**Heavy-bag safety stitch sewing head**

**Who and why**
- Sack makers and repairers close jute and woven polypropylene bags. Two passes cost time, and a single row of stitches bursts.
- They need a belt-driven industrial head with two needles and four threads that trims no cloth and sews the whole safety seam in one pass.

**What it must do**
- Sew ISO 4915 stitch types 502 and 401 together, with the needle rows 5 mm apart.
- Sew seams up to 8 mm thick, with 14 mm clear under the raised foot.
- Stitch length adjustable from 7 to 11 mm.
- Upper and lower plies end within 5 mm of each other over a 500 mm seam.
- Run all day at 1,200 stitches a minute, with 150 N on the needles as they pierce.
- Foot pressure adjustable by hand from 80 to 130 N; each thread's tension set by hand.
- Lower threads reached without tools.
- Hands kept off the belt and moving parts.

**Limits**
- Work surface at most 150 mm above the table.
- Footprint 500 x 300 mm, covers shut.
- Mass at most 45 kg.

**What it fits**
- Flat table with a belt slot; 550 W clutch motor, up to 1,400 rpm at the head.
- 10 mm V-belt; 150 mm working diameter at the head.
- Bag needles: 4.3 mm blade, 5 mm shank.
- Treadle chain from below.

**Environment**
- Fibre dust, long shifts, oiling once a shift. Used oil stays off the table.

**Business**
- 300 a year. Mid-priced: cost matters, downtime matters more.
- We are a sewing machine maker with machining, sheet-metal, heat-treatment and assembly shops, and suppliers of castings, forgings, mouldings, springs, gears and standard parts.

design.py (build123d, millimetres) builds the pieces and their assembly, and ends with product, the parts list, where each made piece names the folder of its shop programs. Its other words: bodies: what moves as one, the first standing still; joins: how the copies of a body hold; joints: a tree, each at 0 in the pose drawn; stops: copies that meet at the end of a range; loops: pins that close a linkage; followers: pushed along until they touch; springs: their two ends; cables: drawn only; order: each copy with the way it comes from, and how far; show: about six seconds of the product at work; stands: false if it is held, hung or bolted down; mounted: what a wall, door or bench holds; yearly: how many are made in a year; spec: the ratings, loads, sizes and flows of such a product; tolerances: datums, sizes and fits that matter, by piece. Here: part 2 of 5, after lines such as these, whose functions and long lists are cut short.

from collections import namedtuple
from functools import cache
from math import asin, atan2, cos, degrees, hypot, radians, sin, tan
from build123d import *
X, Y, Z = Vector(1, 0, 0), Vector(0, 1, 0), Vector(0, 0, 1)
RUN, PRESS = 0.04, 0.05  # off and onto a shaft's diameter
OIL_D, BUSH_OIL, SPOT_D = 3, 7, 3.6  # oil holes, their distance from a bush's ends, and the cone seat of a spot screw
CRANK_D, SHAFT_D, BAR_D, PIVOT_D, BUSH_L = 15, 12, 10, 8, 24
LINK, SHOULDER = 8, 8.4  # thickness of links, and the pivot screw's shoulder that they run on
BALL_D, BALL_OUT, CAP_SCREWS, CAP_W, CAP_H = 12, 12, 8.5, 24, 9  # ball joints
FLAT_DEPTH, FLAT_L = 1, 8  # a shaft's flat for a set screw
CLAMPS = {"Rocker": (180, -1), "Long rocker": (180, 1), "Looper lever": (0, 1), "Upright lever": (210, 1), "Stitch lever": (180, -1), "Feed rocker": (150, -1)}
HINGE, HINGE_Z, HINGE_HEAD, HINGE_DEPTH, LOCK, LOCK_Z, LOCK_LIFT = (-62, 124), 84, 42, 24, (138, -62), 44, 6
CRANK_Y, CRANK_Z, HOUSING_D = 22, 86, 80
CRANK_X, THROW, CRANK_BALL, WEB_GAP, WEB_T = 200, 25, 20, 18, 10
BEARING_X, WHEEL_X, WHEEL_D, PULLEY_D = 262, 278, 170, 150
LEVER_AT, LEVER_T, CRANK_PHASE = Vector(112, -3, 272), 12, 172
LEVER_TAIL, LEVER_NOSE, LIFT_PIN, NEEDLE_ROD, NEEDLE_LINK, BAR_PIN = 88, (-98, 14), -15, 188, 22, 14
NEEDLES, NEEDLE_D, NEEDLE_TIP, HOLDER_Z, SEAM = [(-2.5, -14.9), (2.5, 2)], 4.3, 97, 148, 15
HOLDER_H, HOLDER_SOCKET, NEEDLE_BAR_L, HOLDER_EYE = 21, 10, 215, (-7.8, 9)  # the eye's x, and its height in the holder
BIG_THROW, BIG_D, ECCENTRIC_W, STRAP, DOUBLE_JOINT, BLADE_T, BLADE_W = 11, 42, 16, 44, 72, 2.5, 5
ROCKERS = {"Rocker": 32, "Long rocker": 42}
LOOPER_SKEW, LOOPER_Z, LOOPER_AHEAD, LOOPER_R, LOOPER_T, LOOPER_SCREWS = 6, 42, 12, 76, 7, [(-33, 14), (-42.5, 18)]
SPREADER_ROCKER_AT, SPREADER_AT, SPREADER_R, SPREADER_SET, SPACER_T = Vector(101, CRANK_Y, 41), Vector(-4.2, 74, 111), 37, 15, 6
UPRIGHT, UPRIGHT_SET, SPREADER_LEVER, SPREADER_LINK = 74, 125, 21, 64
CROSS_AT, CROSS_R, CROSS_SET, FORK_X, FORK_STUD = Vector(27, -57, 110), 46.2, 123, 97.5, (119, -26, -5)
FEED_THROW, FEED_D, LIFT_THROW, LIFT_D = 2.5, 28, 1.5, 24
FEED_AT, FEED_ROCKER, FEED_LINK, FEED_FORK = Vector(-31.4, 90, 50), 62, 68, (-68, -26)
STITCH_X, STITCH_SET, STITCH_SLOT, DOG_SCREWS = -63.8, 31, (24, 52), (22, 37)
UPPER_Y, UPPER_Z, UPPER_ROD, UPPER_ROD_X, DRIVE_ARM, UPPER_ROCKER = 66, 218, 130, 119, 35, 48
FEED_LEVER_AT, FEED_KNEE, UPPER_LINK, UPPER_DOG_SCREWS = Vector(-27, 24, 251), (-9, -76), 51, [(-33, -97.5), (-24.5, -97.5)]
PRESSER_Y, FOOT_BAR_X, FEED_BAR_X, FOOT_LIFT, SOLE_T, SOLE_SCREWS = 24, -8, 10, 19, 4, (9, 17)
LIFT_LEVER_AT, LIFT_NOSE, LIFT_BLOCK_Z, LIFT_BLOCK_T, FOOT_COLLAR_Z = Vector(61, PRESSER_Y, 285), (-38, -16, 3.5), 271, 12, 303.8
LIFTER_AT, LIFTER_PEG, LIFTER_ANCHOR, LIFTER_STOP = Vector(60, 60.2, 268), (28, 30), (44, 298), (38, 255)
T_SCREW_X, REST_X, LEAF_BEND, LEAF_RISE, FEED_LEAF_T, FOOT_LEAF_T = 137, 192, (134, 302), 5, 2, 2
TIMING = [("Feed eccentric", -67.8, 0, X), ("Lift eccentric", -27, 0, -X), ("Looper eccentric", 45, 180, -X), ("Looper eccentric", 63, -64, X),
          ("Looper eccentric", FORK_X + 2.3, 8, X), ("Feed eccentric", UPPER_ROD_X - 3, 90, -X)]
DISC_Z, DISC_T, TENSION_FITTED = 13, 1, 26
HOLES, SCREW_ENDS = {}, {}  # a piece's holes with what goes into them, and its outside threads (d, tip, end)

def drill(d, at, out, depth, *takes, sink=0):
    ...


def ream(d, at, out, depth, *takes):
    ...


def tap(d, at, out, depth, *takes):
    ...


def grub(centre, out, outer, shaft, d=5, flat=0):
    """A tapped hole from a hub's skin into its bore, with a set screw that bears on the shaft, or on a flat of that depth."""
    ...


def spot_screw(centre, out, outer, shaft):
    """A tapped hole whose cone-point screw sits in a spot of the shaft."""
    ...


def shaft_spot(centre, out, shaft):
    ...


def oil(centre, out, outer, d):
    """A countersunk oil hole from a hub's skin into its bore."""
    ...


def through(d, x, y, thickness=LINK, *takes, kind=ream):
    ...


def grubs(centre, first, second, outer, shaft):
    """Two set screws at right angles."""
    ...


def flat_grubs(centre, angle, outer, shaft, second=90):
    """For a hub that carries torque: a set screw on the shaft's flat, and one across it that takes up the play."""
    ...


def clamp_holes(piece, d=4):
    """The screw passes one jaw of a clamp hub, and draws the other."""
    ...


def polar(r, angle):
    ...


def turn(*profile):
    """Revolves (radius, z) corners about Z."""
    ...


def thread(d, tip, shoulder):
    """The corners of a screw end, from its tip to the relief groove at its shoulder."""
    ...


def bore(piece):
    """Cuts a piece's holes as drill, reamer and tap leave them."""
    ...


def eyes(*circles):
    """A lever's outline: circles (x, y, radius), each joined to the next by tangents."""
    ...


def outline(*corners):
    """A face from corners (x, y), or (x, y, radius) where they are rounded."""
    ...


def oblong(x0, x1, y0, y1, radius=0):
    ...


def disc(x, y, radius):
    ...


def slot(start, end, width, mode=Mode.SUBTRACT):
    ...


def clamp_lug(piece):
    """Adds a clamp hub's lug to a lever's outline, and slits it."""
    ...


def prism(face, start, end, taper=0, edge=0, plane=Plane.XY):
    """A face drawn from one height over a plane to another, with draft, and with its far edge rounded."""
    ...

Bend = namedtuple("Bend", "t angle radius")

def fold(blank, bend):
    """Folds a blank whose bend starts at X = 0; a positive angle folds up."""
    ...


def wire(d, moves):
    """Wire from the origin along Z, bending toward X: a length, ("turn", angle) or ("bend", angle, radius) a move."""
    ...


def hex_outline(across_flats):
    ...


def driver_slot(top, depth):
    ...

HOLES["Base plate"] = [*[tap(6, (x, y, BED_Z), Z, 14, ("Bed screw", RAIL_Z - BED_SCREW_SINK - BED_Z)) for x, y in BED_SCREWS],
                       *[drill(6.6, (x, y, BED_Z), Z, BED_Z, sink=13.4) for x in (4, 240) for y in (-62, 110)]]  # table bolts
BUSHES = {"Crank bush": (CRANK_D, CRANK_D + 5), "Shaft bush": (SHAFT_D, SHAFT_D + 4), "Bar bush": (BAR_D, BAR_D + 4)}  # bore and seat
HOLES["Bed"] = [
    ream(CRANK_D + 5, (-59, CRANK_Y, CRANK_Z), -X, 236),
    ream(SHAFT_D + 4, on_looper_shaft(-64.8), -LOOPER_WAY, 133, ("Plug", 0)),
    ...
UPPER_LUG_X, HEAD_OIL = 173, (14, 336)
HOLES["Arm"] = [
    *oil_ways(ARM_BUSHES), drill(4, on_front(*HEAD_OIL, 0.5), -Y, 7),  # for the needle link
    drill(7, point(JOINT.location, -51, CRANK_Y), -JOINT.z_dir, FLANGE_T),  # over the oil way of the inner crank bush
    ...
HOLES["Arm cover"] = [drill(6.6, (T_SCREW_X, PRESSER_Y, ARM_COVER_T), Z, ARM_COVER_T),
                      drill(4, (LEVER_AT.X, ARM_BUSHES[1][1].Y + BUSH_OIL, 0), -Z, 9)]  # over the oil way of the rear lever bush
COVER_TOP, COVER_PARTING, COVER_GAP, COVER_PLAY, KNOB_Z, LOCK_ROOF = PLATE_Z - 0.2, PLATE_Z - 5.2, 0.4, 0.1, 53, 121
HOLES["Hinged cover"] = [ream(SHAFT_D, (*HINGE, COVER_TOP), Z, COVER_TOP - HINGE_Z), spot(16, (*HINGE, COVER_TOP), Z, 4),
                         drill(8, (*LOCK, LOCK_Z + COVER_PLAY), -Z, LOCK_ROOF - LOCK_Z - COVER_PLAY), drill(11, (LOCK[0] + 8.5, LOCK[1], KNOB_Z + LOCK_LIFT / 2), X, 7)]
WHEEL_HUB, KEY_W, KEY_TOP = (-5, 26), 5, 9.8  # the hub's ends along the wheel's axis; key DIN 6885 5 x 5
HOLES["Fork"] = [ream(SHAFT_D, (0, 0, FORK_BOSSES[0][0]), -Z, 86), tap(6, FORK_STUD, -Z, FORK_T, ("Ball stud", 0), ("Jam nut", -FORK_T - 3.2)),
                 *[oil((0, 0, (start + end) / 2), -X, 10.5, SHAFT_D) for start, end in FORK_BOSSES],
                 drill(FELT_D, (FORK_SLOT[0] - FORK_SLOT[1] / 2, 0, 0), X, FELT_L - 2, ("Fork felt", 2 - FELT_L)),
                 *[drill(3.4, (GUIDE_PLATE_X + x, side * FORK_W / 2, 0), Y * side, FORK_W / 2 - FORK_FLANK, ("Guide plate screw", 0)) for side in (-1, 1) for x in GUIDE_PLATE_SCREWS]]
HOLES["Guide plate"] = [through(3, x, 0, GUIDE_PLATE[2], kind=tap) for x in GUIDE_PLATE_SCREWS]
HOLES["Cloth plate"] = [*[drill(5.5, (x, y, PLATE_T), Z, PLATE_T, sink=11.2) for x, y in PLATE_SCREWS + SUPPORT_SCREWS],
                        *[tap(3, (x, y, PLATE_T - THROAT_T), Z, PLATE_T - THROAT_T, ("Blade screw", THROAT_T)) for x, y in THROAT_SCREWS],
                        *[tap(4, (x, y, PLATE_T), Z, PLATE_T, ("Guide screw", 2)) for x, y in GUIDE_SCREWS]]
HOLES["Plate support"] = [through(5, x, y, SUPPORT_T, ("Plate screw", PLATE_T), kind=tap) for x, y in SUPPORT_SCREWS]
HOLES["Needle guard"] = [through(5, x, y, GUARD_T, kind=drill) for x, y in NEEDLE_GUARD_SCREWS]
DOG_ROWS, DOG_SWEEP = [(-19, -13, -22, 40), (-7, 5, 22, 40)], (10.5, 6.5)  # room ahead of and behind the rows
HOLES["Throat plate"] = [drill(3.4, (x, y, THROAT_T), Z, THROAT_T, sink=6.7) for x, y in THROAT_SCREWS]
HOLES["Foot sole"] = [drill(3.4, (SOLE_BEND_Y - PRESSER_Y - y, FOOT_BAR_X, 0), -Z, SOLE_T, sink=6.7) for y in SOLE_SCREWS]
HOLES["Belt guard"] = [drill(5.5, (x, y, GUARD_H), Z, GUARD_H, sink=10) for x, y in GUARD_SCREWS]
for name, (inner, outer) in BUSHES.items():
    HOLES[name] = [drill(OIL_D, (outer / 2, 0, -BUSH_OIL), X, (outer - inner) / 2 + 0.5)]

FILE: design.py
def bush(piece):
    """A slip fit: each pair is cemented in on a setting mandrel, which lines them up, sets their depth and holds their oil holes to the casting's."""
    inner, outer = BUSHES[piece][0] / 2, (BUSHES[piece][1] - RUN) / 2
    with BuildPart() as part:
        turn((inner, 0), (outer - 0.3, 0), (outer, -0.3), (outer, 0.3 - BUSH_L), (outer - 0.3, -BUSH_L), (inner, -BUSH_L))
        bore(piece)
    return part.part


def make_crank_bush():
    return bush("Crank bush")

def make_shaft_bush():
    return bush("Shaft bush")


def make_bar_bush():
    return bush("Bar bush")


def shaft(d, length, *head):
    """A ground shaft from z = -length up to 0, where a head may follow."""
    r = (d - RUN) / 2
    with BuildPart() as part:
        turn((0, -length), (r - 0.6, -length), (r, 0.6 - length), *([(r, 0), *head] if head else [(r, -0.6), (r - 0.6, 0), (0, 0)]))
    return part.part


def flatted(piece, blank):
    """A shaft with its flats, which all face X."""
    d, spans = FLATS[piece]
    with BuildPart() as part:
        add(blank)
        for start, end in spans:
            add(prism(oblong((d - RUN) / 2 - FLAT_DEPTH, d, -d, d), start, end), mode=Mode.SUBTRACT)
    return part.part


SPREADER_SHAFT = (LINK + BUSH_L + 0.2, 27, 14)  # lengths of its journal, its thick middle and the arm's seat
LEVER_HEAD, UPPER_SHAFT_X, DRIVE_X = 39.6, -50, UPPER_ROD_X + BALL_OUT + LINK / 2  # the lever shaft's head from its lever; the upper shaft's left end, and its drive lever
FLATS = {"Lever shaft": (SHAFT_D, [(-LEVER_HEAD - FLAT_L / 2, FLAT_L / 2 - LEVER_HEAD)]),
         "Upper shaft": (SHAFT_D, [(-14, 0), (UPPER_SHAFT_X - DRIVE_X - FLAT_L / 2, UPPER_SHAFT_X - DRIVE_X + FLAT_L / 2)]),
         "Spreader shaft": (BAR_D, [(-SPREADER_SHAFT[2], -4), (sum(SPREADER_SHAFT[:2]) - FLAT_L, sum(SPREADER_SHAFT[:2]))])}
HOLES["Needle bar"] = [shaft_spot((0, 0, HOLDER_SOCKET / 2 - NEEDLE_BAR_L), -X, BAR_D)]


def make_needle_bar():
    with BuildPart() as part:
        add(shaft(BAR_D, NEEDLE_BAR_L))
        bore("Needle bar")
    return part.part


def make_presser_bar():
    return shaft(BAR_D, 245)


def make_feed_presser_bar():
    return shaft(BAR_D, 204)


def make_upper_shaft():
    return flatted("Upper shaft", shaft(SHAFT_D, UPPER_LUG_X + BUSH_L - UPPER_SHAFT_X))


def make_rocker_shaft():
    return shaft(SHAFT_D, 84)


def make_lever_shaft():
    return flatted("Lever shaft", shaft(SHAFT_D, 108, (9.5, 0), (9.5, 1), (7, 2.5), (0, 2.5)))


def make_looper_shaft():
    return shaft(SHAFT_D, 111)


def make_spreader_shaft():
    """Its shoulder and the spreader lever locate it in its bush."""
    (journal, middle, end), r = SPREADER_SHAFT, (BAR_D - RUN) / 2
    return flatted("Spreader shaft", shaft(BAR_D, end, (7, 0), (7, middle), (r, middle), (r, middle + journal - 0.6), (r - 0.6, middle + journal), (0, middle + journal)))


CROSS_FLANGE = 5
HOLES["Cross shaft"] = [tap(3, (x, y, CROSS_FLANGE), Z, 5, ("Blade screw", BLADE_T)) for x, y in ((-2.8, 2.8), (2.8, -2.8))]


def make_cross_shaft():
    with BuildPart() as part:
        add(shaft(SHAFT_D, 98.5, (8.5, 0), (8.5, CROSS_FLANGE), (0, CROSS_FLANGE)))
        bore("Cross shaft")
    return part.part


def collar(piece, d, width):
    with BuildPart() as part:
        turn((d / 2, -width / 2), (10.5, -width / 2), (11, 0.5 - width / 2), (11, width / 2 - 0.5), (10.5, width / 2), (d / 2, width / 2))
        bore(piece)
    return part.part


HOLES["Shaft collar"], HOLES["Bar collar"] = [grub((0, 0, 0), X, 11, SHAFT_D)], [grub((0, 0, 0), X, 11, BAR_D)]


def make_shaft_collar():
    return collar("Shaft collar", SHAFT_D, 10)


def make_bar_collar():
    return collar("Bar collar", BAR_D, 8)


def shoulder_screw(piece, d, shoulder, head, high=4):
    size, tip, _ = SCREW_ENDS[piece][0]
    with BuildPart() as part:
        turn((0, tip), *thread(size, tip, 0), ((d - RUN) / 2, 0), ((d - RUN) / 2, shoulder), (head / 2, shoulder), (head / 2, shoulder + high - 0.6),
             (head / 2 - 0.6, shoulder + high), (0, shoulder + high))
        driver_slot(shoulder + high, 1.5)
    return part.part


SCREW_ENDS.update({"Pivot screw": [(6, -8, 0)], "Stitch stud": [(6, -16, 0)], "Roller stud": [(5, -9, 0)], "Ball stud": [(6, -13.4, 0)],
                   "Needle stud": [(8, -14, 0)], "Lift pin": [(8, -11, 0)]})
ROLLER_L = 26


def make_pivot_screw():
    return shoulder_screw("Pivot screw", PIVOT_D, SHOULDER, 13)


def make_stitch_stud():
    return shoulder_screw("Stitch stud", 10, SHOULDER, 14, 3.5)


def make_hinge_pin():
    return shaft(SHAFT_D, HINGE_HEAD + HINGE_DEPTH, (7.5, 0), (7.5, 2.9), (6.9, 3.5), (0, 3.5))


def make_roller_stud():
    return shoulder_screw("Roller stud", 7, ROLLER_L + 0.2, 10, 3)


def sphere(d, z, stock=0):
    with Locations((0, 0, z)):
        Sphere((d - RUN) / 2 + stock)


HEXAGONS = {"Ball stud": (10, 3), "Needle stud": (12, 3), "Lift pin": (12, 5)}  # across flats, height
BALL_TOP, LIFT_PIN_L = BALL_OUT + 4.5, 9
LIFT_PIN_OUT = PRESSER_Y - LIFT_PIN_L / 2 - LEVER_AT.Y - LEVER_T / 2


def stud_body(piece, stock, *stem):
    """A thread, a hexagon for the spanner and a stem; with stock, as it leaves the lathe."""
    (size, tip, _), (flats, high) = SCREW_ENDS[piece][0], HEXAGONS[piece]
    corners = round(0.57 * flats, 1)
    turn((0, tip), *thread(size, tip, 0), (corners, 0), (corners, high), *stem)
    if not stock:
        add(prism(disc(0, 0, flats) - hex_outline(flats), 0, high), mode=Mode.SUBTRACT)


def ball_stud(piece, root, stock):
    with BuildPart() as part:
        stud_body(piece, stock, (root, HEXAGONS[piece][1]), (2.7, 5.5), (2.7, BALL_OUT), (0, BALL_OUT))
        sphere(BALL_D, BALL_OUT, stock)
        split(bisect_by=Plane.XY.offset(BALL_TOP), keep=Keep.BOTTOM)
    return part.part


def make_ball_stud(stock=0):
    return ball_stud("Ball stud", 3.8, stock)


def make_needle_stud(stock=0):
    return ball_stud("Needle stud", 4.2, stock)


def make_lift_pin(stock=0):
    r, end = (6 - RUN) / 2 + stock, LIFT_PIN_OUT + LIFT_PIN_L
    with BuildPart() as part:
        stud_body("Lift pin", stock, (5.5, HEXAGONS["Lift pin"][1]), (4, LIFT_PIN_OUT - 1), (r, LIFT_PIN_OUT), (r, end - 0.5), (r - 0.5, end), (0, end))
    return part.part


HOLES["Plug"] = [drill(12, (0, 0, -8), -Z, 5)]  # its hollow lets it give, so that it doesn't crack the casting


def make_plug():
    with BuildPart() as part:
        turn((0, -8), (7.6, -8), (8 + PRESS / 2, -7), (8 + PRESS / 2, 0), (10, 0), (10, 0.8), (9, 1.5), (0, 1.5))
        bore("Plug")
    return part.part


# ---------------------------------------------------------------- crankshaft and needle drive

WEB_OUT = WEB_GAP / 2 + WEB_T
WHEEL_END = WHEEL_X + WHEEL_HUB[1] - CRANK_X - 0.5
KEY_Z, KEY_L = WHEEL_X + 10 - CRANK_X, 20


ECCENTRIC_SCREWS = 4.5  # from an eccentric's middle; a spot for each sets its phase and its place along the shaft
HOLES["Crankshaft"] = [shaft_spot((0, 0, x + side.X * ECCENTRIC_SCREWS - CRANK_X), Vector(polar(1, CRANK_PHASE - phase + 90 * side.X)), CRANK_D) for _, x, phase, side in TIMING]


def make_crankshaft():
    r = (CRANK_D - RUN) / 2
    with BuildPart() as part:
        turn((0, -278), (r - 0.6, -278), (r, -277.4), (r, -WEB_OUT), ((CRANK_D + PRESS) / 2, -WEB_OUT), ((CRANK_D + PRESS) / 2, -10), (7, -WEB_GAP / 2), (0, -WEB_GAP / 2))
        bore("Crankshaft")
    return part.part


HOLES["Wheel shaft"] = [tap(6, (0, 0, WHEEL_END), Z, 13, ("Wheel washer", 0.5), ("Wheel screw", 3.5))]

def make_wheel_shaft():
    bearing, r = BEARING_X - CRANK_X, (CRANK_D + PRESS) / 2
    with BuildPart() as part:
        turn((0, WEB_GAP / 2), (7, WEB_GAP / 2), (r, 10), (r, WEB_OUT), (9.5, WEB_OUT), (9.5, bearing), (7.505, bearing), (7.505, bearing + 11),
             (7.49, bearing + 12), (7.49, WHEEL_END - 0.6), (6.9, WHEEL_END), (0, WHEEL_END))
        with BuildSketch(Plane.YZ.offset(4.5)):
            slot((0, KEY_Z - 7.5), (0, KEY_Z + 7.5), KEY_W, Mode.ADD)
        extrude(amount=5, mode=Mode.SUBTRACT)
        bore("Wheel shaft")
    return part.part


def make_wheel_washer():
    with BuildPart() as part:
        turn((3.3, 0), (13, 0), (13, 2.4), (12.4, 3), (3.3, 3))
    return part.part


HOLES["Crank web"] = [through(CRANK_D, 0, 0, WEB_T), through(CRANK_D, THROW, 0, WEB_T)]


def make_crank_web():
    with BuildPart() as part:
        with BuildSketch():
            Circle(38)
            add(outline((-8, -40), (40, -40), (40, 40), (-8, 40), (6, 12), (6, -12)), mode=Mode.SUBTRACT)
            eyes((0, 0, 15), (THROW, 0, 13))
        extrude(amount=WEB_T / 2, both=True)
        bore("Crank web")
    return part.part


CRANK_PIN_D = CRANK_D + 0.04  # its necks stop the rod's shell before that can twist into the webs


def make_crank_pin(stock=0):
    r = CRANK_PIN_D / 2 + stock
    with BuildPart() as part:
        turn((0, -WEB_OUT), (7.1, -WEB_OUT), (r, 1 - WEB_OUT), (r, WEB_OUT - 1), (7.1, WEB_OUT), (0, WEB_OUT))
        sphere(CRANK_BALL, 0, stock)
    return part.part


RING_SCREWS = [polar(24, a) for a in (90, 210, 330)]
HOLES["Bearing housing"] = [tap(3, (x, y, 11), Z, 5, ("Blade screw", BLADE_T)) for x, y in RING_SCREWS]
HOLES["Bearing ring"] = [drill(3.4, (x, y, BLADE_T), Z, BLADE_T, sink=6.7) for x, y in RING_SCREWS]


def make_bearing_housing():
    r = (HOUSING_D - RUN) / 2
    with BuildPart() as part:
        turn((15, -20), (r - 1, -20), (r, -19), (r, 10), (r - 1, 11), (17.5, 11), (17.5, 0), (15, 0))
        bore("Bearing housing")
    return part.part


def make_bearing_ring():
    with BuildPart() as part:
        with BuildSketch():
            Circle(31)
            Circle(15, mode=Mode.SUBTRACT)
        extrude(amount=BLADE_T)
        bore("Bearing ring")
    return part.part


SHELL_L, CRANK_SCREWS, CRANK_SHELL = 40, 13.5, (36, 12, 13)  # the crank shell's width, thickness and height


def cap_holes(x, out):
    return [tap(3, (x, y, 0), out, CAP_H, ("Cap screw", CAP_H)) for y in (-CAP_SCREWS, CAP_SCREWS)]


def socket(d, x=0):
    with Locations((x, 0)):
        Sphere(d / 2, rotation=(0, 90, 0), mode=Mode.SUBTRACT)


def shell(piece, ball, width, thickness, height, stem):
    """Half of a ball's seat, split at X = 0, with a stem for a rod."""
    with BuildPart() as part:
        add(prism(oblong(-width / 2, width / 2, -thickness / 2, thickness / 2, 2), 0, height, plane=Plane.YZ))
        if stem:
            add(prism(disc(0, 0, 6), height, stem, plane=Plane.YZ))
        socket(ball)
        bore(piece)
    return part.part


CRANK_OIL = (CRANK_SHELL[2], 8.3, 0)
HOLES["Ball shell"] = [*cap_holes(0, -X), tap(8, (SHELL_L, 0, 0), X, 15, ("Rod nut", 0))]
HOLES["Shell cap"] = [*[drill(3.4, (0, y, 0), -X, CAP_H) for y in (-CAP_SCREWS, CAP_SCREWS)], oil((0, 0, 0), X, CAP_H, BALL_D)]
HOLES["Crank shell"] = [*[tap(4, (0, y, 0), -X, CRANK_SHELL[2], ("Crank screw", CRANK_SHELL[2])) for y in (-CRANK_SCREWS, CRANK_SCREWS)],
                        tap(8, (SHELL_L, 0, 0), X, 15, ("Rod nut", 0)), drill(OIL_D, CRANK_OIL, X, 9)]
HOLES["Crank cap"] = [drill(4.5, (0, y, 0), -X, CRANK_SHELL[2]) for y in (-CRANK_SCREWS, CRANK_SCREWS)]


def make_ball_shell():
    return shell("Ball shell", BALL_D, CAP_W, LINK, CAP_H, SHELL_L)


def make_shell_cap():
    return shell("Shell cap", BALL_D, CAP_W, LINK, CAP_H, 0)


def make_crank_shell():
    return shell("Crank shell", CRANK_BALL, *CRANK_SHELL, SHELL_L)

def make_crank_cap():
    return shell("Crank cap", CRANK_BALL, *CRANK_SHELL, 0)


FEED_STRAP = 32
ROD_D = 8  # its M8 threads are cut on the plain bar and run out, with no groove
SCREW_ENDS["Needle rod"] = [(8, SHELL_L - 12, SHELL_L + 9), (8, NEEDLE_ROD - SHELL_L + 12, NEEDLE_ROD - SHELL_L - 9)]
SCREW_ENDS["Feed rod"] = [(6, FEED_STRAP - 10, FEED_STRAP + 9), (8, UPPER_ROD - SHELL_L + 12, UPPER_ROD - SHELL_L - 9)]


def rod(piece):
    low, high = [[*thread(d, tip, end), (ROD_D / 2, end)] if d < ROD_D else thread(d, tip, end)[:2] for d, tip, end in SCREW_ENDS[piece]]
    with BuildPart() as part:
        turn((0, low[0][1]), *low, *high[::-1], (0, high[0][1]))
    return part.part


def make_needle_rod():
    return rod("Needle rod")


def make_feed_rod():
    return rod("Feed rod")


LEVER_SCREW = 75  # the set screw's angle: it is reached through the window under the arm cover
HOLES["Needle lever"] = [through(SHAFT_D, 0, 0, LEVER_T), grub((0, 0, 0), Vector(polar(1, LEVER_SCREW)), 13.2, SHAFT_D, flat=FLAT_DEPTH),
                         through(6, *LEVER_NOSE, LEVER_T, ("Pivot screw", 0), kind=tap),
                         tap(8, (LIFT_PIN, 0, -LEVER_T / 2), -Z, LEVER_T, ("Lift pin", 0)), tap(8, (LEVER_TAIL - BALL_OUT, 0, 0), X, 17, ("Needle stud", 0))]


def make_needle_lever():
    with BuildPart() as part:
        with BuildSketch():
            eyes((*LEVER_NOSE, 7), (-84, 7, 6), (-55, 10.5, 7.5), (0, 0, 13))
            add(outline((1, 12.9), (1, -12.9), (38, -4, 30), (LEVER_TAIL - BALL_OUT, -7.5), (LEVER_TAIL - BALL_OUT, 7.5)))
            eyes((LIFT_PIN, 0, 8.5), (0, 0, 12))
        extrude(amount=LEVER_T / 2, both=True)
        bore("Needle lever")
    return part.part


def link(piece, length, first, second):
    """A flat lever or link with an eye of a given radius at each end."""
    with BuildPart() as part:
        with BuildSketch():
            eyes((0, 0, first), (length, 0, second))
            if piece in CLAMPS:
                clamp_lug(piece)
        extrude(amount=LINK / 2, both=True)
        bore(piece)
    return part.part


def link_holes(length, up):
    return [hole for x in (0, length) for hole in (through(PIVOT_D, x, 0), oil((x, 0, 0), up, 7.5, PIVOT_D))]


HOLES["Needle link"] = link_holes(NEEDLE_LINK, Y)


def make_needle_link():
    return link("Needle link", NEEDLE_LINK, 7.5, 7.5)


TAKE_UP_EYE, TAKE_UP_D = (-11, -9, -3.5), 6
HOLES["Bar connection"] = [through(BAR_D, 0, 0, 16), tap(6, (BAR_PIN, -9, 0), -Y, 18, ("Pivot screw", 0)), ream(TAKE_UP_D, TAKE_UP_EYE, -Y, 18),
                           grub(Vector(TAKE_UP_EYE) + Y * 9, -X, 6, TAKE_UP_D, 4), grub((0, 0, 4), -X, 17, BAR_D), grub((0, 0, 4), Y, 9, BAR_D)]


def block(piece, face, height):
    with BuildPart() as part:
        extrude(face, height / 2, Z, both=True)
        bore(piece)
    return part.part


def make_bar_connection():
    return block("Bar connection", oblong(-17, BAR_PIN + 7, -9, 9, 2), 16)


HOLDER_FRONT, HOLDER_END = NEEDLES[0][1] - 6.5, HOLDER_H / 2
# A spot screw carries the holder and squares it; the set screw across it takes up the play toward the loopers
HOLES["Needle holder"] = [ream(BAR_D, (0, 0, HOLDER_END), Z, HOLDER_SOCKET), *[drill(5, (x, y, -HOLDER_END), -Z, 8, ("Needle", -8)) for x, y in NEEDLES],
                          spot_screw((0, 0, HOLDER_END - HOLDER_SOCKET / 2), -X, 11, BAR_D), grub((0, 0, HOLDER_END - HOLDER_SOCKET / 2), Y, 9, BAR_D, 4),
                          grub((*NEEDLES[0], 4 - HOLDER_END), -Y, 6.5, 5, 4), grub((*NEEDLES[1], 4 - HOLDER_END), X, 6.5, 5, 4),
                          *[drill(3, (HOLDER_EYE[0], y, HOLDER_EYE[1] - HOLDER_END), out, 16, sink=4.5) for y, out in ((HOLDER_FRONT, -Y), (9, Y))]]  # takes the rear needle's thread behind it


def make_needle_holder():
    return block("Needle holder", oblong(-11, 9, HOLDER_FRONT, 9, 1), HOLDER_H)


# ---------------------------------------------------------------- loopers

ECCENTRICS = {"Looper eccentric": (BIG_D, BIG_THROW), "Feed eccentric": (FEED_D, FEED_THROW), "Lift eccentric": (LIFT_D + 6, LIFT_THROW)}  # outer diameter, throw
for name, (across, throw) in ECCENTRICS.items():
    HOLES[name] = [through(CRANK_D, -throw, 0, ECCENTRIC_W + 6 * (name == "Lift eccentric")), grub((-throw, 0, ECCENTRIC_SCREWS), X, across / 2 + throw, CRANK_D),
                   spot_screw((-throw, 0, ECCENTRIC_SCREWS), Y, (across ** 2 / 4 - throw ** 2) ** 0.5, CRANK_D)]
LIFT_TRACK = [TIMING[1][1] - FEED_AT.X - (LINK + SHOULDER) / 2 + side * (LINK + 0.1) / 2 for side in (-1, 1)]  # between two cheeks, which guide the feed bar


def eccentric(piece, stock, low=-ECCENTRIC_W / 2, *track):
    r, high = (ECCENTRICS[piece][0] - RUN) / 2 + (0 if track else stock), ECCENTRIC_W / 2
    with BuildPart() as part:
        turn((0, low), (r - 0.3, low), (r, low + 0.3), *track, (r, high - 0.3), (r - 0.3, high), (0, high))
        if not stock:
            bore(piece)
    return part.part


def make_looper_eccentric(stock=0):
    return eccentric("Looper eccentric", stock)


def make_feed_eccentric(stock=0):
    return eccentric("Feed eccentric", stock)


def make_lift_eccentric(stock=0):
    (start, end), cheek, r = LIFT_TRACK, (ECCENTRICS["Lift eccentric"][0] - RUN) / 2, (LIFT_D - RUN) / 2 + stock
    return eccentric("Lift eccentric", stock, -ECCENTRIC_W / 2 - 3, (cheek, start), (r, start), (r, end), (cheek, end))


HOLES["Looper strap"] = [*cap_holes(STRAP, X), oil((0, 0, 0), -X, BIG_D / 2 + 4.5, BIG_D)]
HOLES["Double joint"] = cap_holes(0, -X) + cap_holes(DOUBLE_JOINT, X)


def make_looper_strap():
    with BuildPart() as part:
        with BuildSketch() as sketch:
            Circle(BIG_D / 2 + 4.5)
            add(oblong(20, STRAP, -4.5, 4.5))
            add(oblong(STRAP - CAP_H, STRAP, -CAP_W / 2, CAP_W / 2))
            fillet([v for v in sketch.vertices() if abs(abs(v.Y) - 4.5) < 0.01], 2.5)
            Circle(BIG_D / 2, mode=Mode.SUBTRACT)
        extrude(amount=LINK / 2, both=True)
        socket(BALL_D, STRAP)
        bore("Looper strap")
    return part.part


def make_double_joint():
    half = [(0, CAP_W / 2), (CAP_H, CAP_W / 2), (CAP_H, 4, 2.5), (DOUBLE_JOINT - CAP_H, 4, 2.5), (DOUBLE_JOINT - CAP_H, CAP_W / 2), (DOUBLE_JOINT, CAP_W / 2)]
    with BuildPart() as part:
        extrude(outline(*half, *[(x, -y, *r) for x, y, *r in half[::-1]]), LINK / 2, Z, both=True)
        socket(BALL_D)
        socket(BALL_D, DOUBLE_JOINT)
        bore("Double joint")
    return part.part


ROCKER_T = 12
for name in ROCKERS:
    HOLES[name] = [through(SHAFT_D, 0, 0, ROCKER_T), tap(6, (ROCKERS[name] - BALL_OUT, 0, 0), X, 15.5, ("Ball stud", 0)), *clamp_holes(name)]


def rocker(piece):
    end = ROCKERS[piece] - BALL_OUT
    with BuildPart() as part:
        with BuildSketch():
            Circle(11)
            add(outline((2.7, 10.6), (2.7, -10.6), (end, -6), (end, 6)))
            clamp_lug(piece)
        extrude(amount=ROCKER_T / 2, both=True)
        bore(piece)
    return part.part


def make_rocker():
    return rocker("Rocker")


def make_long_rocker():
    return rocker("Long rocker")


HOLES["Looper lever"] = [through(SHAFT_D, 0, 0, LOOPER_T), *clamp_holes("Looper lever", 3),
                         *[tap(3, (x, y, -LOOPER_T / 2), -Z, LOOPER_T, ("Blade screw", BLADE_T)) for x, y in LOOPER_SCREWS]]


def make_looper_lever():
    with BuildPart() as part:
        with BuildSketch():
            eyes((0, 0, 11), (*LOOPER_SCREWS[0], 6), (*LOOPER_SCREWS[1], 6))
            clamp_lug("Looper lever")
        extrude(amount=LOOPER_T / 2, both=True)
        bore("Looper lever")
    return part.part


LOOPER_POINTS = {"Chain looper": 103.8, "Overedge looper": 101.7}  # each point stands 3.4 short of its needle's axis
LOOPER_EYE, LOOPER_HEEL, PRONG, BEVEL = 2.5, 149, 5, 25  # degrees
GROOVE_W, GROOVE_DEPTH = 1.5, 1.2  # the thread lies sunk in the blade's front, from eye to eye
LOOPER_EYES = {name: (tip + LOOPER_EYE, LOOPER_HEEL - 4) for name, tip in LOOPER_POINTS.items()}
for name, angles in LOOPER_EYES.items():
    HOLES[name] = [*[drill(3.4, (x, y, -BLADE_T / 2), -Z, BLADE_T, sink=6.7) for x, y in LOOPER_SCREWS], *[through(1.6, *polar(LOOPER_R, a), BLADE_T, kind=drill) for a in angles]]


def bevel_at(r, angle, toward_heel, side):
    """Where a point's bevel would run out on the blade's flat face: X runs toward the heel, Z toward the side that is ground."""
    way = Vector(polar(1, angle + 90 * toward_heel))
    return Plane(Vector(polar(r, angle)) - way * 0.8 - Z * side * BLADE_T / 2, x_dir=way, z_dir=Z * side)


BEVELS = {"Chain looper": bevel_at(LOOPER_R, LOOPER_POINTS["Chain looper"], 1, -1), "Overedge looper": bevel_at(LOOPER_R, LOOPER_POINTS["Overedge looper"], 1, 1),
          "Spreader": bevel_at(SPREADER_R - 2, PRONG, -1, -1)}


def blade(piece, face):
    with BuildPart() as part:
        extrude(face, BLADE_T / 2, Z, both=True)
        bore(piece)
        if piece in BEVELS:
            add(BEVELS[piece].location * prism(outline((0, 0), polar(12, BEVEL), (0, 6)), -8, 8, plane=Plane.XZ), mode=Mode.SUBTRACT)
    return part.part


def sickle(r, heel, *end):
    """A curved strip from its heel's angle to an end, whose corners (off the radius, angle) run from the inner edge to the outer."""
    corners = [polar(r + off, angle) for off, angle in end]
    with BuildSketch() as sketch:
        with BuildLine():
            for off, angle in (end[0], end[-1]):
                ThreePointArc(*[polar(r + off, a) for a in (angle, (angle + heel) / 2, heel)])
            Polyline(*corners)
            Line(polar(r + end[0][0], heel), polar(r + end[-1][0], heel))
        make_face()
    return sketch.face()


def looper(piece):
    tip = LOOPER_POINTS[piece]
    with BuildSketch() as sketch:
        add(sickle(LOOPER_R, LOOPER_HEEL, (-BLADE_W / 2, tip + 5), (-1.7, tip + 2), (-0.25, tip), (0.25, tip), (1.7, tip + 2), (BLADE_W / 2, tip + 5)))
        eyes((*LOOPER_SCREWS[0], 5.5), (*LOOPER_SCREWS[1], 5.5), (*polar(LOOPER_R - 1.2, LOOPER_HEEL), 4))
    start, end = LOOPER_EYES[piece]
    with BuildPart() as part:
        add(blade(piece, sketch.face()))
        add(prism(sickle(LOOPER_R, end, (-GROOVE_W / 2, start), (GROOVE_W / 2, start)), BLADE_T / 2 - GROOVE_DEPTH, BLADE_T), mode=Mode.SUBTRACT)
    return part.part


def make_chain_looper():
    return looper("Chain looper")


def make_overedge_looper():
    return looper("Overedge looper")


def forked_end(inner, outer, inward=BLADE_W / 2):
    """The thread lies in a notch at 0 degrees, between two prongs that lead it by these angles."""
    return (-inward, inner), (0.5 - inward, inner), (-0.5, 0), (0.5, 0), (2, outer), (BLADE_W / 2, outer)


SPREADER_SCREWS, CROSS_HEEL = [polar(SPREADER_R, a) for a in (-62, -74)], -30
SPREADER_FLAT = 62.6  # the angle of the arm's set screw, in line with the spreader lever's
HOLES["Spreader"] = [drill(3.4, (x, y, BLADE_T / 2), Z, BLADE_T, sink=6.7) for x, y in SPREADER_SCREWS]
HOLES["Spreader spacer"] = [through(3.4, x, y, SPACER_T, kind=drill) for x, y in SPREADER_SCREWS]
HOLES["Spreader arm"] = [through(BAR_D, 0, 0), *flat_grubs((0, 0, 0), SPREADER_FLAT, 10, BAR_D), *[through(3, x, y, LINK, ("Spreader screw", SPACER_T + BLADE_T), kind=tap) for x, y in SPREADER_SCREWS]]
HOLES["Cross looper"] = [drill(3.4, (h.at.X, h.at.Y, BLADE_T / 2), Z, BLADE_T, sink=6.7) for h in HOLES["Cross shaft"]]


def spreader_pad():
    with BuildSketch() as sketch:
        eyes(*[(x, y, 3.9) for x, y in SPREADER_SCREWS])
    return sketch.face()


def make_spreader():
    return blade("Spreader", sickle(SPREADER_R, -64, *forked_end(PRONG, 4)) + spreader_pad())


def make_spreader_spacer():
    return block("Spreader spacer", spreader_pad(), SPACER_T)


def make_spreader_arm():
    with BuildSketch() as sketch:
        eyes((0, 0, 10), (*polar(SPREADER_R - 1, -68), 4))
        add(spreader_pad())
    return block("Spreader arm", sketch.face(), LINK)

def make_cross_looper():
    with BuildSketch() as sketch:
        add(sickle(CROSS_R, CROSS_HEEL, *forked_end(3, 3, 4)))
        eyes((0, 0, 8.5), (*polar(CROSS_R - 1, CROSS_HEEL), 3.8))
    return blade("Cross looper", sketch.face())


HOLES["Upright lever"] = [through(SHAFT_D, 0, 0), *clamp_holes("Upright lever"), tap(6, (UPRIGHT, 0, -LINK / 2), -Z, LINK, ("Pivot screw", 0))]
HOLES["Spreader lever"] = [through(BAR_D, 0, 0), *flat_grubs((0, 0, 0), 180, 10, BAR_D, -90), tap(6, (SPREADER_LEVER, 0, -LINK / 2), -Z, LINK, ("Pivot screw", 0))]
HOLES["Spreader link"] = link_holes(SPREADER_LINK, -Y)


def make_upright_lever():
    return link("Upright lever", UPRIGHT, 11, 7.5)


def make_spreader_lever():
    with BuildSketch() as sketch:
        eyes((0, 0, 4.5), (SPREADER_LEVER, 0, 6))
        Circle(10)
        fillet([v for v in sketch.vertices() if 5 < v.X < 10], 2)
    return block("Spreader lever", sketch.face(), LINK)


def make_spreader_link():
    """Waisted to keep it light"""
    with BuildSketch() as sketch:
        add([disc(0, 0, 7.5), disc(SPREADER_LINK, 0, 7.5), oblong(0, SPREADER_LINK, -3.5, 3.5)])
        fillet([v for v in sketch.vertices() if abs(abs(v.Y) - 3.5) < 0.01], 5)
    return block("Spreader link", sketch.face(), LINK)


# ---------------------------------------------------------------- feeds

HOLES["Feed link"] = [through(10, FEED_LINK, 0), oil((0, 0, 0), Y, FEED_D / 2 + 5, FEED_D), oil((FEED_LINK, 0, 0), Y, 8, 10)]


def make_feed_link():
    with BuildPart() as part:
        with BuildSketch():
            eyes((0, 0, FEED_D / 2 + 5), (FEED_LINK, 0, 8))
            Circle(FEED_D / 2, mode=Mode.SUBTRACT)
        extrude(amount=LINK / 2, both=True)
        bore("Feed link")
    return part.part


HOLES["Stitch lever"] = [through(SHAFT_D, 0, 0), *clamp_holes("Stitch lever")]
HOLES["Feed rocker"] = [through(SHAFT_D, 0, 0), *clamp_holes("Feed rocker"), through(6, FEED_ROCKER, 0, LINK, ("Pivot screw", 0), kind=tap)]


def make_stitch_lever():
    with BuildPart() as part:
        with BuildSketch():
            eyes((0, 0, 11), (STITCH_SLOT[1], 0, 11))
            clamp_lug("Stitch lever")
            slot((STITCH_SLOT[0], 0), (STITCH_SLOT[1], 0), 6.3)
        extrude(amount=LINK / 2, both=True)
        bore("Stitch lever")
    return part.part


def make_feed_rocker():
    return link("Feed rocker", FEED_ROCKER, 11, 7.5)


DOG_Z, DOG_H, DOG_FLANGE, TOOTH, TOOTH_DEPTH = 9.5, 8.5, 3, 3, 1.2  # the dog's seat lies DOG_Z over the feed bar's pin
FEED_BAR_AT = FEED_AT + X * (LINK + SHOULDER) / 2 + Z * FEED_ROCKER
HOLES["Feed bar"] = [through(PIVOT_D, 0, 0), oil((0, 0, 0), Y, 7.5, PIVOT_D), *[tap(3, (y - FEED_AT.Y, DOG_Z, 0), Y, 4, ("Blade screw", DOG_FLANGE)) for y in DOG_SCREWS]]
HOLES["Lower dog"] = [drill(3.4, (FEED_BAR_AT.X, y, DOG_FLANGE), Z, DOG_FLANGE, sink=6.7) for y in DOG_SCREWS]

LOWER_TEETH = [y for y in range(-20, 40, TOOTH)]


def make_feed_bar():
    with BuildPart() as part:
        with BuildSketch():
            add(outline((-75, DOG_Z, 2), (-75, -45, 2), (-40, -45, 12), (-36, -7.5, 8), (7.5, -7.5, 7), (7.5, 7.5, 7), (-40, 7.5, 10), (-46, DOG_Z, 5)))
            slot((-90, FEED_FORK[1]), (-57, FEED_FORK[1]), LIFT_D + 0.05)
        extrude(amount=LINK / 2, both=True)
        bore("Feed bar")
    return part.part


def teeth(at, top):
    """V grooves along X, at each of the given Y."""
    for y in at:
        add(prism(outline((y, top - TOOTH_DEPTH), (y + TOOTH_DEPTH, top), (y - TOOTH_DEPTH, top)), -40, 40, plane=Plane.YZ), mode=Mode.SUBTRACT)


def make_lower_dog():
    with BuildPart() as part:
        extrude(outline((-28, 16, 2), (-19, 16, 3), (-19, -22, 1), (-13, -22, 1), (-13, 22, 3), (5, 22, 1), (5, 43, 2), (-28, 43, 2)), DOG_FLANGE, Z)
        for row in DOG_ROWS:
            extrude(oblong(*row, 1), DOG_H, Z)
        teeth(LOWER_TEETH, DOG_H)
        bore("Lower dog")
    return part.part


UPPER_DOG_Z, UPPER_DOG_W, UPPER_TEETH = 141.2, 10, range(-2, 17, TOOTH)
HOLES["Upper dog"] = [tap(4, (0, -y - FEED_LEVER_AT.Y, UPPER_DOG_Z - z - FEED_LEVER_AT.Z), -X, UPPER_DOG_W, ("Dog screw", LINK)) for y, z in UPPER_DOG_SCREWS]


def upper_dog_outline():
    return outline((-4, 0), (18, 0), (26, -6), (26, -9), (14, -9, 3), (14, -18, 3), (-4, -18, 3))


def make_upper_dog():
    """Drawn with its teeth up."""
    with BuildPart() as part:
        add(prism(upper_dog_outline(), 0, UPPER_DOG_W, plane=Plane.YZ))
        teeth(UPPER_TEETH, 0)
        bore("Upper dog")
    return part.part


HOLES["Feed strap"] = [tap(6, (FEED_STRAP, 0, 0), X, 11.5, ("Strap nut", 0)), oil((0, 0, 0), Vector(polar(1, 45)), FEED_D / 2 + 5, FEED_D)]


def make_feed_strap():
    with BuildPart() as part:
        with BuildSketch() as sketch:
            Circle(FEED_D / 2 + 5)
            add(oblong(10, FEED_STRAP, -6, 6))
            fillet([v for v in sketch.vertices() if abs(abs(v.Y) - 6) < 0.01 and v.X < 20], 4)
            Circle(FEED_D / 2, mode=Mode.SUBTRACT)
        extrude(amount=5, both=True)
        bore("Feed strap")
    return part.part


DRIVE_SLOT = [(26, 1.4), (DRIVE_ARM, 0), (57, -1.5)]  # 13.5 to 6 of travel at the upper dog; an arc round the crankshaft, which keeps the dog's middle place
HOLES["Drive lever"] = [through(SHAFT_D, 0, 0), *flat_grubs((0, 0, 0), 180, 12, SHAFT_D)]


def make_drive_lever():
    with BuildPart() as part:
        with BuildSketch():
            eyes((0, 0, 12), (DRIVE_SLOT[-1][0] - 2, 0, 10), (62, 18, 9))
            SlotArc(Edge.make_three_point_arc(*DRIVE_SLOT), 6.3, mode=Mode.SUBTRACT)
        extrude(amount=LINK / 2, both=True)
        bore("Drive lever")
    return part.part


ROCKER_HUB, UPPER_ROCKER_T = 24, 10
ROCKER_FLAT = 265.6  # the angle of its rear set screw, in line with the drive lever's
HOLES["Upper rocker"] = [ream(SHAFT_D, (0, 0, ROCKER_HUB), Z, ROCKER_HUB + UPPER_ROCKER_T / 2), *flat_grubs((0, 0, 15), ROCKER_FLAT, 13.5, SHAFT_D, -90),
                         through(6, UPPER_ROCKER, 0, UPPER_ROCKER_T, ("Pivot screw", 0), kind=tap)]


def make_upper_rocker():
    with BuildPart() as part:
        with BuildSketch() as sketch:
            eyes((0, 0, 9), (UPPER_ROCKER, 0, 4))
            add([disc(0, 0, 14), disc(UPPER_ROCKER, 0, 11)])
            fillet([v for v in sketch.vertices() if abs(v.Y) > 1], 6)
        extrude(amount=UPPER_ROCKER_T / 2, both=True)
        add(prism(disc(0, 0, 13.5), UPPER_ROCKER_T / 2, ROCKER_HUB))
        bore("Upper rocker")
    return part.part


HOLES["Upper link"] = link_holes(UPPER_LINK, -Y)
HOLES["Feed lever"] = [through(PIVOT_D, 0, 0), oil((0, 0, 0), Y, 10, PIVOT_D), tap(6, (*FEED_KNEE, -LINK / 2), -Z, LINK, ("Pivot screw", 0)),
                       *[through(4.5, x, y, kind=drill) for x, y in UPPER_DOG_SCREWS]]


def make_upper_link():
    """Both its pins lie along the arm, so plain eyes do the work of a ball link"""
    return link("Upper link", UPPER_LINK, 7.5, 7.5)


def make_feed_lever():
    with BuildSketch() as sketch:
        eyes((0, 0, 10), (*FEED_KNEE, 9), (*UPPER_DOG_SCREWS[1], 6), (*UPPER_DOG_SCREWS[0], 6))
    return block("Feed lever", sketch.face(), LINK)


BAR_GAP, FEED_BLOCK_END = FEED_BAR_X - FOOT_BAR_X, FEED_LEVER_AT.X + SHOULDER / 2 - FEED_BAR_X
HOLES["Feed block"] = [through(BAR_D, 0, 0, 14), through(BAR_D + 0.2, -BAR_GAP, 0, 14, kind=drill), tap(6, (FEED_BLOCK_END, 0, 0), -X, 10.5, ("Pivot screw", 0)), grub((0, 0, 0), -Y, 9, BAR_D)]


def make_feed_block():
    return block("Feed block", oblong(FEED_BLOCK_END, 9, -9, 9, 2), 14)


YOKE_BODY, YOKE_LIP = oblong(-9, 9, -9, 9, 2), oblong(-9, 16, -9, 9, 2)  # the lip reaches 5 past the lift lever's nose
HOLES["Lift yoke"] = [through(BAR_D, 0, 0), *grubs((0, 0, 0), -X, -Y, 9, BAR_D)]
HOLES["Lift lever"] = [through(PIVOT_D, 0, 0), oil((0, 0, 0), Y, 8, PIVOT_D), oil((38.5, 0, 0), Y, 7.5, 6)]


def make_lift_yoke():
    with BuildPart() as part:
        add(prism(YOKE_LIP, -LINK / 2, 1))
        add(prism(YOKE_BODY, 1, LINK / 2))
        bore("Lift yoke")
    return part.part


def make_lift_lever():
    with BuildPart() as part:
        with BuildSketch():
            eyes(LIFT_NOSE, (-26, -14.5, 4), (0, 0, 8), (38.5, 0, 7.5))
            slot((37, 0), (40.7, 0), 6.06)
        extrude(amount=LINK / 2, both=True)
        bore("Lift lever")
    return part.part


# ---------------------------------------------------------------- presser

HOLES["Foot shank"] = [through(BAR_D, 0, 0, 18), grub((0, 0, 2), -X, 9, BAR_D, 4), *[tap(3, (0, y, -9), -Z, 5.5, ("Sole screw", SOLE_T)) for y in SOLE_SCREWS]]
HOLES["Lift block"] = [through(BAR_D, 0, 0, LIFT_BLOCK_T), *grubs((0, 0, 0), -X, -Y, 9, BAR_D)]


def make_foot_shank():
    return block("Foot shank", oblong(-9, 9, -9, 21, 3), 18)


def make_lift_block():
    """Clamped on the presser bar; its fork on the feed bar keeps the foot from turning, and the lifter raises its tail."""
    with BuildSketch() as sketch:
        add(outline((-9, -9, 3), (BAR_GAP + 2, -9, 1), (BAR_GAP + 2, 9, 1), (5, 9, 3), (5, 42, 2), (-5, 42, 2), (-5, 13, 3), (-9, 9, 3)))
        slot((BAR_GAP, 0), (BAR_GAP + 10, 0), BAR_D + 0.2)
    return block("Lift block", sketch.face(), LIFT_BLOCK_T)


LIFTER_NOSE, LIFTER_TAIL = (-66, -7.4, 4), (130, 35)
# The treadle's chain hooks over the screw in the tail, and runs 13 degrees back from plumb to a hole in the table behind the tray
HOLES["Lifter"] = [through(PIVOT_D, 0, 0), ream(4, (*LIFTER_PEG, -LINK / 2), -Z, LINK, ("Lifter peg", -LINK)), tap(6, (*LIFTER_TAIL, -LINK / 2), -Z, LINK, ("Pivot screw", 0))]


def make_lifter():
    with BuildPart() as part:
        with BuildSketch():
            eyes(LIFTER_NOSE, (-30, -5, 6), (0, 0, 10), (*LIFTER_PEG, 8), (52, 42, 6), (*LIFTER_TAIL, 8))
        extrude(amount=LINK / 2, both=True)
        bore("Lifter")
    return part.part


def leaf_blank(bend, tip):
    """X runs from the bend, under the T-screw, toward the forked tip."""
    rest = (LEAF_BEND[0] - REST_X) / cos(radians(LEAF_RISE))
    with BuildSketch() as sketch:
        add(outline((rest - 9, -LEAF_W / 2, 8), (LEAF_BEND[0] - tip, -LEAF_W / 2, 2), (LEAF_BEND[0] - tip, LEAF_W / 2, 2), (rest - 9, LEAF_W / 2, 8)))
        slot((LEAF_BEND[0] - FEED_BAR_X - 2, 0), (170, 0), BAR_D + 1)
        with Locations((rest, 0)):
            Circle(4.7, mode=Mode.SUBTRACT)
    return sketch.face()


FEED_LEAF, FOOT_LEAF = Bend(FEED_LEAF_T, -6.7, 12), Bend(FOOT_LEAF_T, -3.4, 14)
FEED_LEAF_TIP, FOOT_LEAF_TIP, LEAF_W = 4, -16, 24


def make_feed_leaf():
    with BuildPart() as part:
        fold(leaf_blank(FEED_LEAF, FEED_LEAF_TIP), FEED_LEAF)
    return part.part


def make_foot_leaf():
    with BuildPart() as part:
        fold(leaf_blank(FOOT_LEAF, FOOT_LEAF_TIP), FOOT_LEAF)
    return part.part


SCREW_ENDS.update({"T-screw": [(6, 0, 35.5)], "Bar guard": [(16, -6, 0)], "Lock knob": [(4, -3.5, 3.9)]})
HOLES["T-screw"] = [ream(4, (4.5, 0, 40), X, 9, ("T-bar", -16.5))]


def make_t_screw():
    with BuildPart() as part:
        turn((0, 0), *thread(*SCREW_ENDS["T-screw"][0]), (4.5, 35.5), (4.5, 43.5), (3.5, 44.5), (0, 44.5))
        bore("T-screw")
    return part.part

def knurled_nut(d, length, neck, neck_d):
    with BuildPart() as part:
        turn((3, 0), (neck_d / 2, 0), (neck_d / 2, neck), (d / 2 - 0.5, neck), (d / 2, neck + 0.5), (d / 2, length - 0.5), (d / 2 - 0.5, length), (3, length))
    return part.part


def make_lock_nut():
    return knurled_nut(19, 8, 3, 12)


def make_bar_guard():
    with BuildPart() as part:
        turn((5.5, -6), *thread(*SCREW_ENDS["Bar guard"][0]), (8.5, 0), (8.5, 69), (7.5, 70), (5.5, 70))
    return part.part


BOLT_TIP, BOLT_L = LOCK_Z - 4, 58
HOLES["Lock bolt"] = [tap(4, (3.9, 0, KNOB_Z - BOLT_TIP), X, 7.8)]


def make_lock_bolt():
    with BuildPart() as part:
        turn((0, 0), (2.5, 0), (3.9, 1.5), (3.9, BOLT_L), (0, BOLT_L))
        bore("Lock bolt")
    return part.part


def make_lock_knob():
    with BuildPart() as part:
        turn((0, -3.5), *thread(*SCREW_ENDS["Lock knob"][0]), (2.4, 3.9), (2.4, 13), (5, 21), (5, 25), (4, 26), (0, 26))
    return part.part


def coil(outer, wire_d, length):
    with BuildPart() as part:
        turn((outer / 2 - wire_d, 0), (outer / 2, 0), (outer / 2, length), (outer / 2 - wire_d, length))
    return part.part


LOCK_SPRING, TENSION_SPRING = (7, 0.7, LOCK_ROOF + 0.3 - BOLT_TIP - BOLT_L), (9.5, 1.1, TENSION_FITTED)  # outer diameter, wire, fitted length
LIFTER_SPRING = (7, 0.9, LIFTER_AT.X + LIFTER_PEG[0] - LIFTER_ANCHOR[0] - 4.8)


def make_lock_spring():
    return coil(*LOCK_SPRING)


def make_lifter_spring():
    return coil(*LIFTER_SPRING)


def make_tension_spring():
    return coil(*TENSION_SPRING)


# ---------------------------------------------------------------- thread handling

SCREW_ENDS.update({"Tension post": [(6, -8, 0), (6, 59, 38)], "Tube stud": [(6, -8, 6)], "Eyelet": [(5, -8, 5)]})
HOLES["Tension post"] = [drill(3, (6, 0, DISC_Z / 2), X, 12)]  # for a tommy bar
SLEEVE_L, TUBE_OUT, EYE_OUT, TAKE_UP_OUT = 6, 22, 14, 36
DISC_DISH = [(9, 0), (13.3, 2.3)]

def make_tension_post():
    low, high = SCREW_ENDS["Tension post"]
    with BuildPart() as part:
        turn((0, low[1]), *thread(*low), (6, 0), (6, DISC_Z), (2.95, DISC_Z), (2.95, high[2]), *thread(*high)[::-1], (0, high[1]))
        bore("Tension post")
    return part.part


def make_tension_disc():
    """The thread runs on the face at z = -1."""
    (r0, _), (r1, rise) = DISC_DISH
    slope = atan2(rise, r1 - r0)
    with BuildPart() as part:
        turn((3.2, 0), (3.2, -DISC_T), (r0 + DISC_T * tan(slope / 2), -DISC_T), (r1 + DISC_T * sin(slope), rise - DISC_T * cos(slope)), (r1, rise), (r0, 0))
    return part.part


def make_tension_sleeve():
    with BuildPart() as part:
        turn((3.1, 0), (6, 0), (6, SLEEVE_L - 1), (5, SLEEVE_L), (3.1, SLEEVE_L))
    return part.part


def make_tension_nut():
    return knurled_nut(13, 13, 4, 10)


HOLES["Tube stud"] = [drill(9, (7, 0, TUBE_OUT), X, 14), grub((0, 0, TUBE_OUT), Z, 8.5, 9, 4)]


def make_tube_stud():
    with BuildPart() as part:
        turn((0, -8), *thread(*SCREW_ENDS["Tube stud"][0]), (5, 6), (5, TUBE_OUT - 8), (7, TUBE_OUT - 7), (7, TUBE_OUT + 7.5), (6, TUBE_OUT + 8.5), (0, TUBE_OUT + 8.5))
        bore("Tube stud")
    return part.part


HOLES["Thread tube"] = [drill(5, (0, 0, z), out, 2, sink=7) for z, out in ((-8, -Z), (30, Z))]


def make_thread_tube():
    r = (9 - RUN) / 2
    with BuildPart() as part:
        turn((2.5, -8), (r - 0.5, -8), (r, -7.5), (r, 29.5), (r - 0.5, 30), (2.5, 30))
        bore("Thread tube")
    return part.part


HOLES["Eyelet"], HOLES["Take-up eyelet"] = [[drill(5, Z * out + side * 6.5, side, 7, sink=8) for side in (X, -X)] for out in (EYE_OUT, TAKE_UP_OUT)]


def eyelet(piece, out, *shank):
    """It is turned until its eye lies along the thread, and then locked."""
    with BuildPart() as part:
        turn((0, shank[0][1]), *shank, (3.5, shank[-1][1]), (3.5, out - 6), (6.5, out - 3), (6.5, out + 3), (3.5, out + 6), (0, out + 6))
        bore(piece)
    return part.part


def make_eyelet():
    return eyelet("Eyelet", EYE_OUT, *thread(*SCREW_ENDS["Eyelet"][0]))


def make_take_up_eyelet():
    r = (TAKE_UP_D - RUN) / 2
    return eyelet("Take-up eyelet", TAKE_UP_OUT, (r - 0.5, -14), (r, -13.5), (r, 0))


FORK_PIN = 10
HOLES["Roller post"] = [tap(5, (0, -6, 0), -Y, 12, ("Roller stud", 0)), ream(3, (0, -6, FORK_PIN), -Y, 12, ("Roller pin", -6))]
HOLES["Roller fork"] = [drill(7.1, (0, 0, ROLLER_L), Z, ROLLER_L), drill(3.1, (0, FORK_PIN, ROLLER_L), Z, ROLLER_L)]


def make_roller_post():
    r = (7 - RUN) / 2
    with BuildPart() as part:
        turn((0, -37), (r - 0.5, -37), (r, -36.5), (r, -8), (6, -7), (6, 14), (5, 15), (0, 15))
        bore("Roller post")
    return part.part


def make_roller_fork():
    with BuildPart() as part:
        add(prism(outline((-7, 0, 1), (14, 0, 1), (14, ROLLER_L, 1), (-7, ROLLER_L, 1), (-7, ROLLER_L - 3), (7, ROLLER_L - 3, 1.5), (7, 3, 1.5), (-7, 3)), -6, 6, plane=Plane.YZ))
        bore("Roller fork")
    return part.part


def make_roller():
    with BuildPart() as part:
        turn((3.6, 0), (5.5, 0), (5.5, 2), (4.8, 2), (4.8, 17.6), (5.5, 17.6), (5.5, 19.6), (3.6, 19.6))
    return part.part


TAKE_UP_GUIDE = (5.9, [16, ("bend", 50, 9), 14, ("turn", 180), ("bend", 50, 9), 18, ("turn", 90), ("bend", 90, 9), 16])
WIRE_LOOPS = (2.5, [5, ("bend", 180, 3.5), 22, ("turn", 90), ("bend", 90, 4), 2, ("turn", 180), ("bend", 180, 4), 2, ("turn", 180), ("bend", 90, 4), 1])


def make_take_up_guide():
    with BuildPart() as part:
        wire(*TAKE_UP_GUIDE)
    return part.part


def make_wire_guide():
    with BuildPart() as part:
        wire(*WIRE_LOOPS)
    return part.part


# ---------------------------------------------------------------- bought parts

def hexagon(across_flats, start, end, mode=Mode.ADD):
    add(prism(hex_outline(across_flats), start, end), mode=mode)
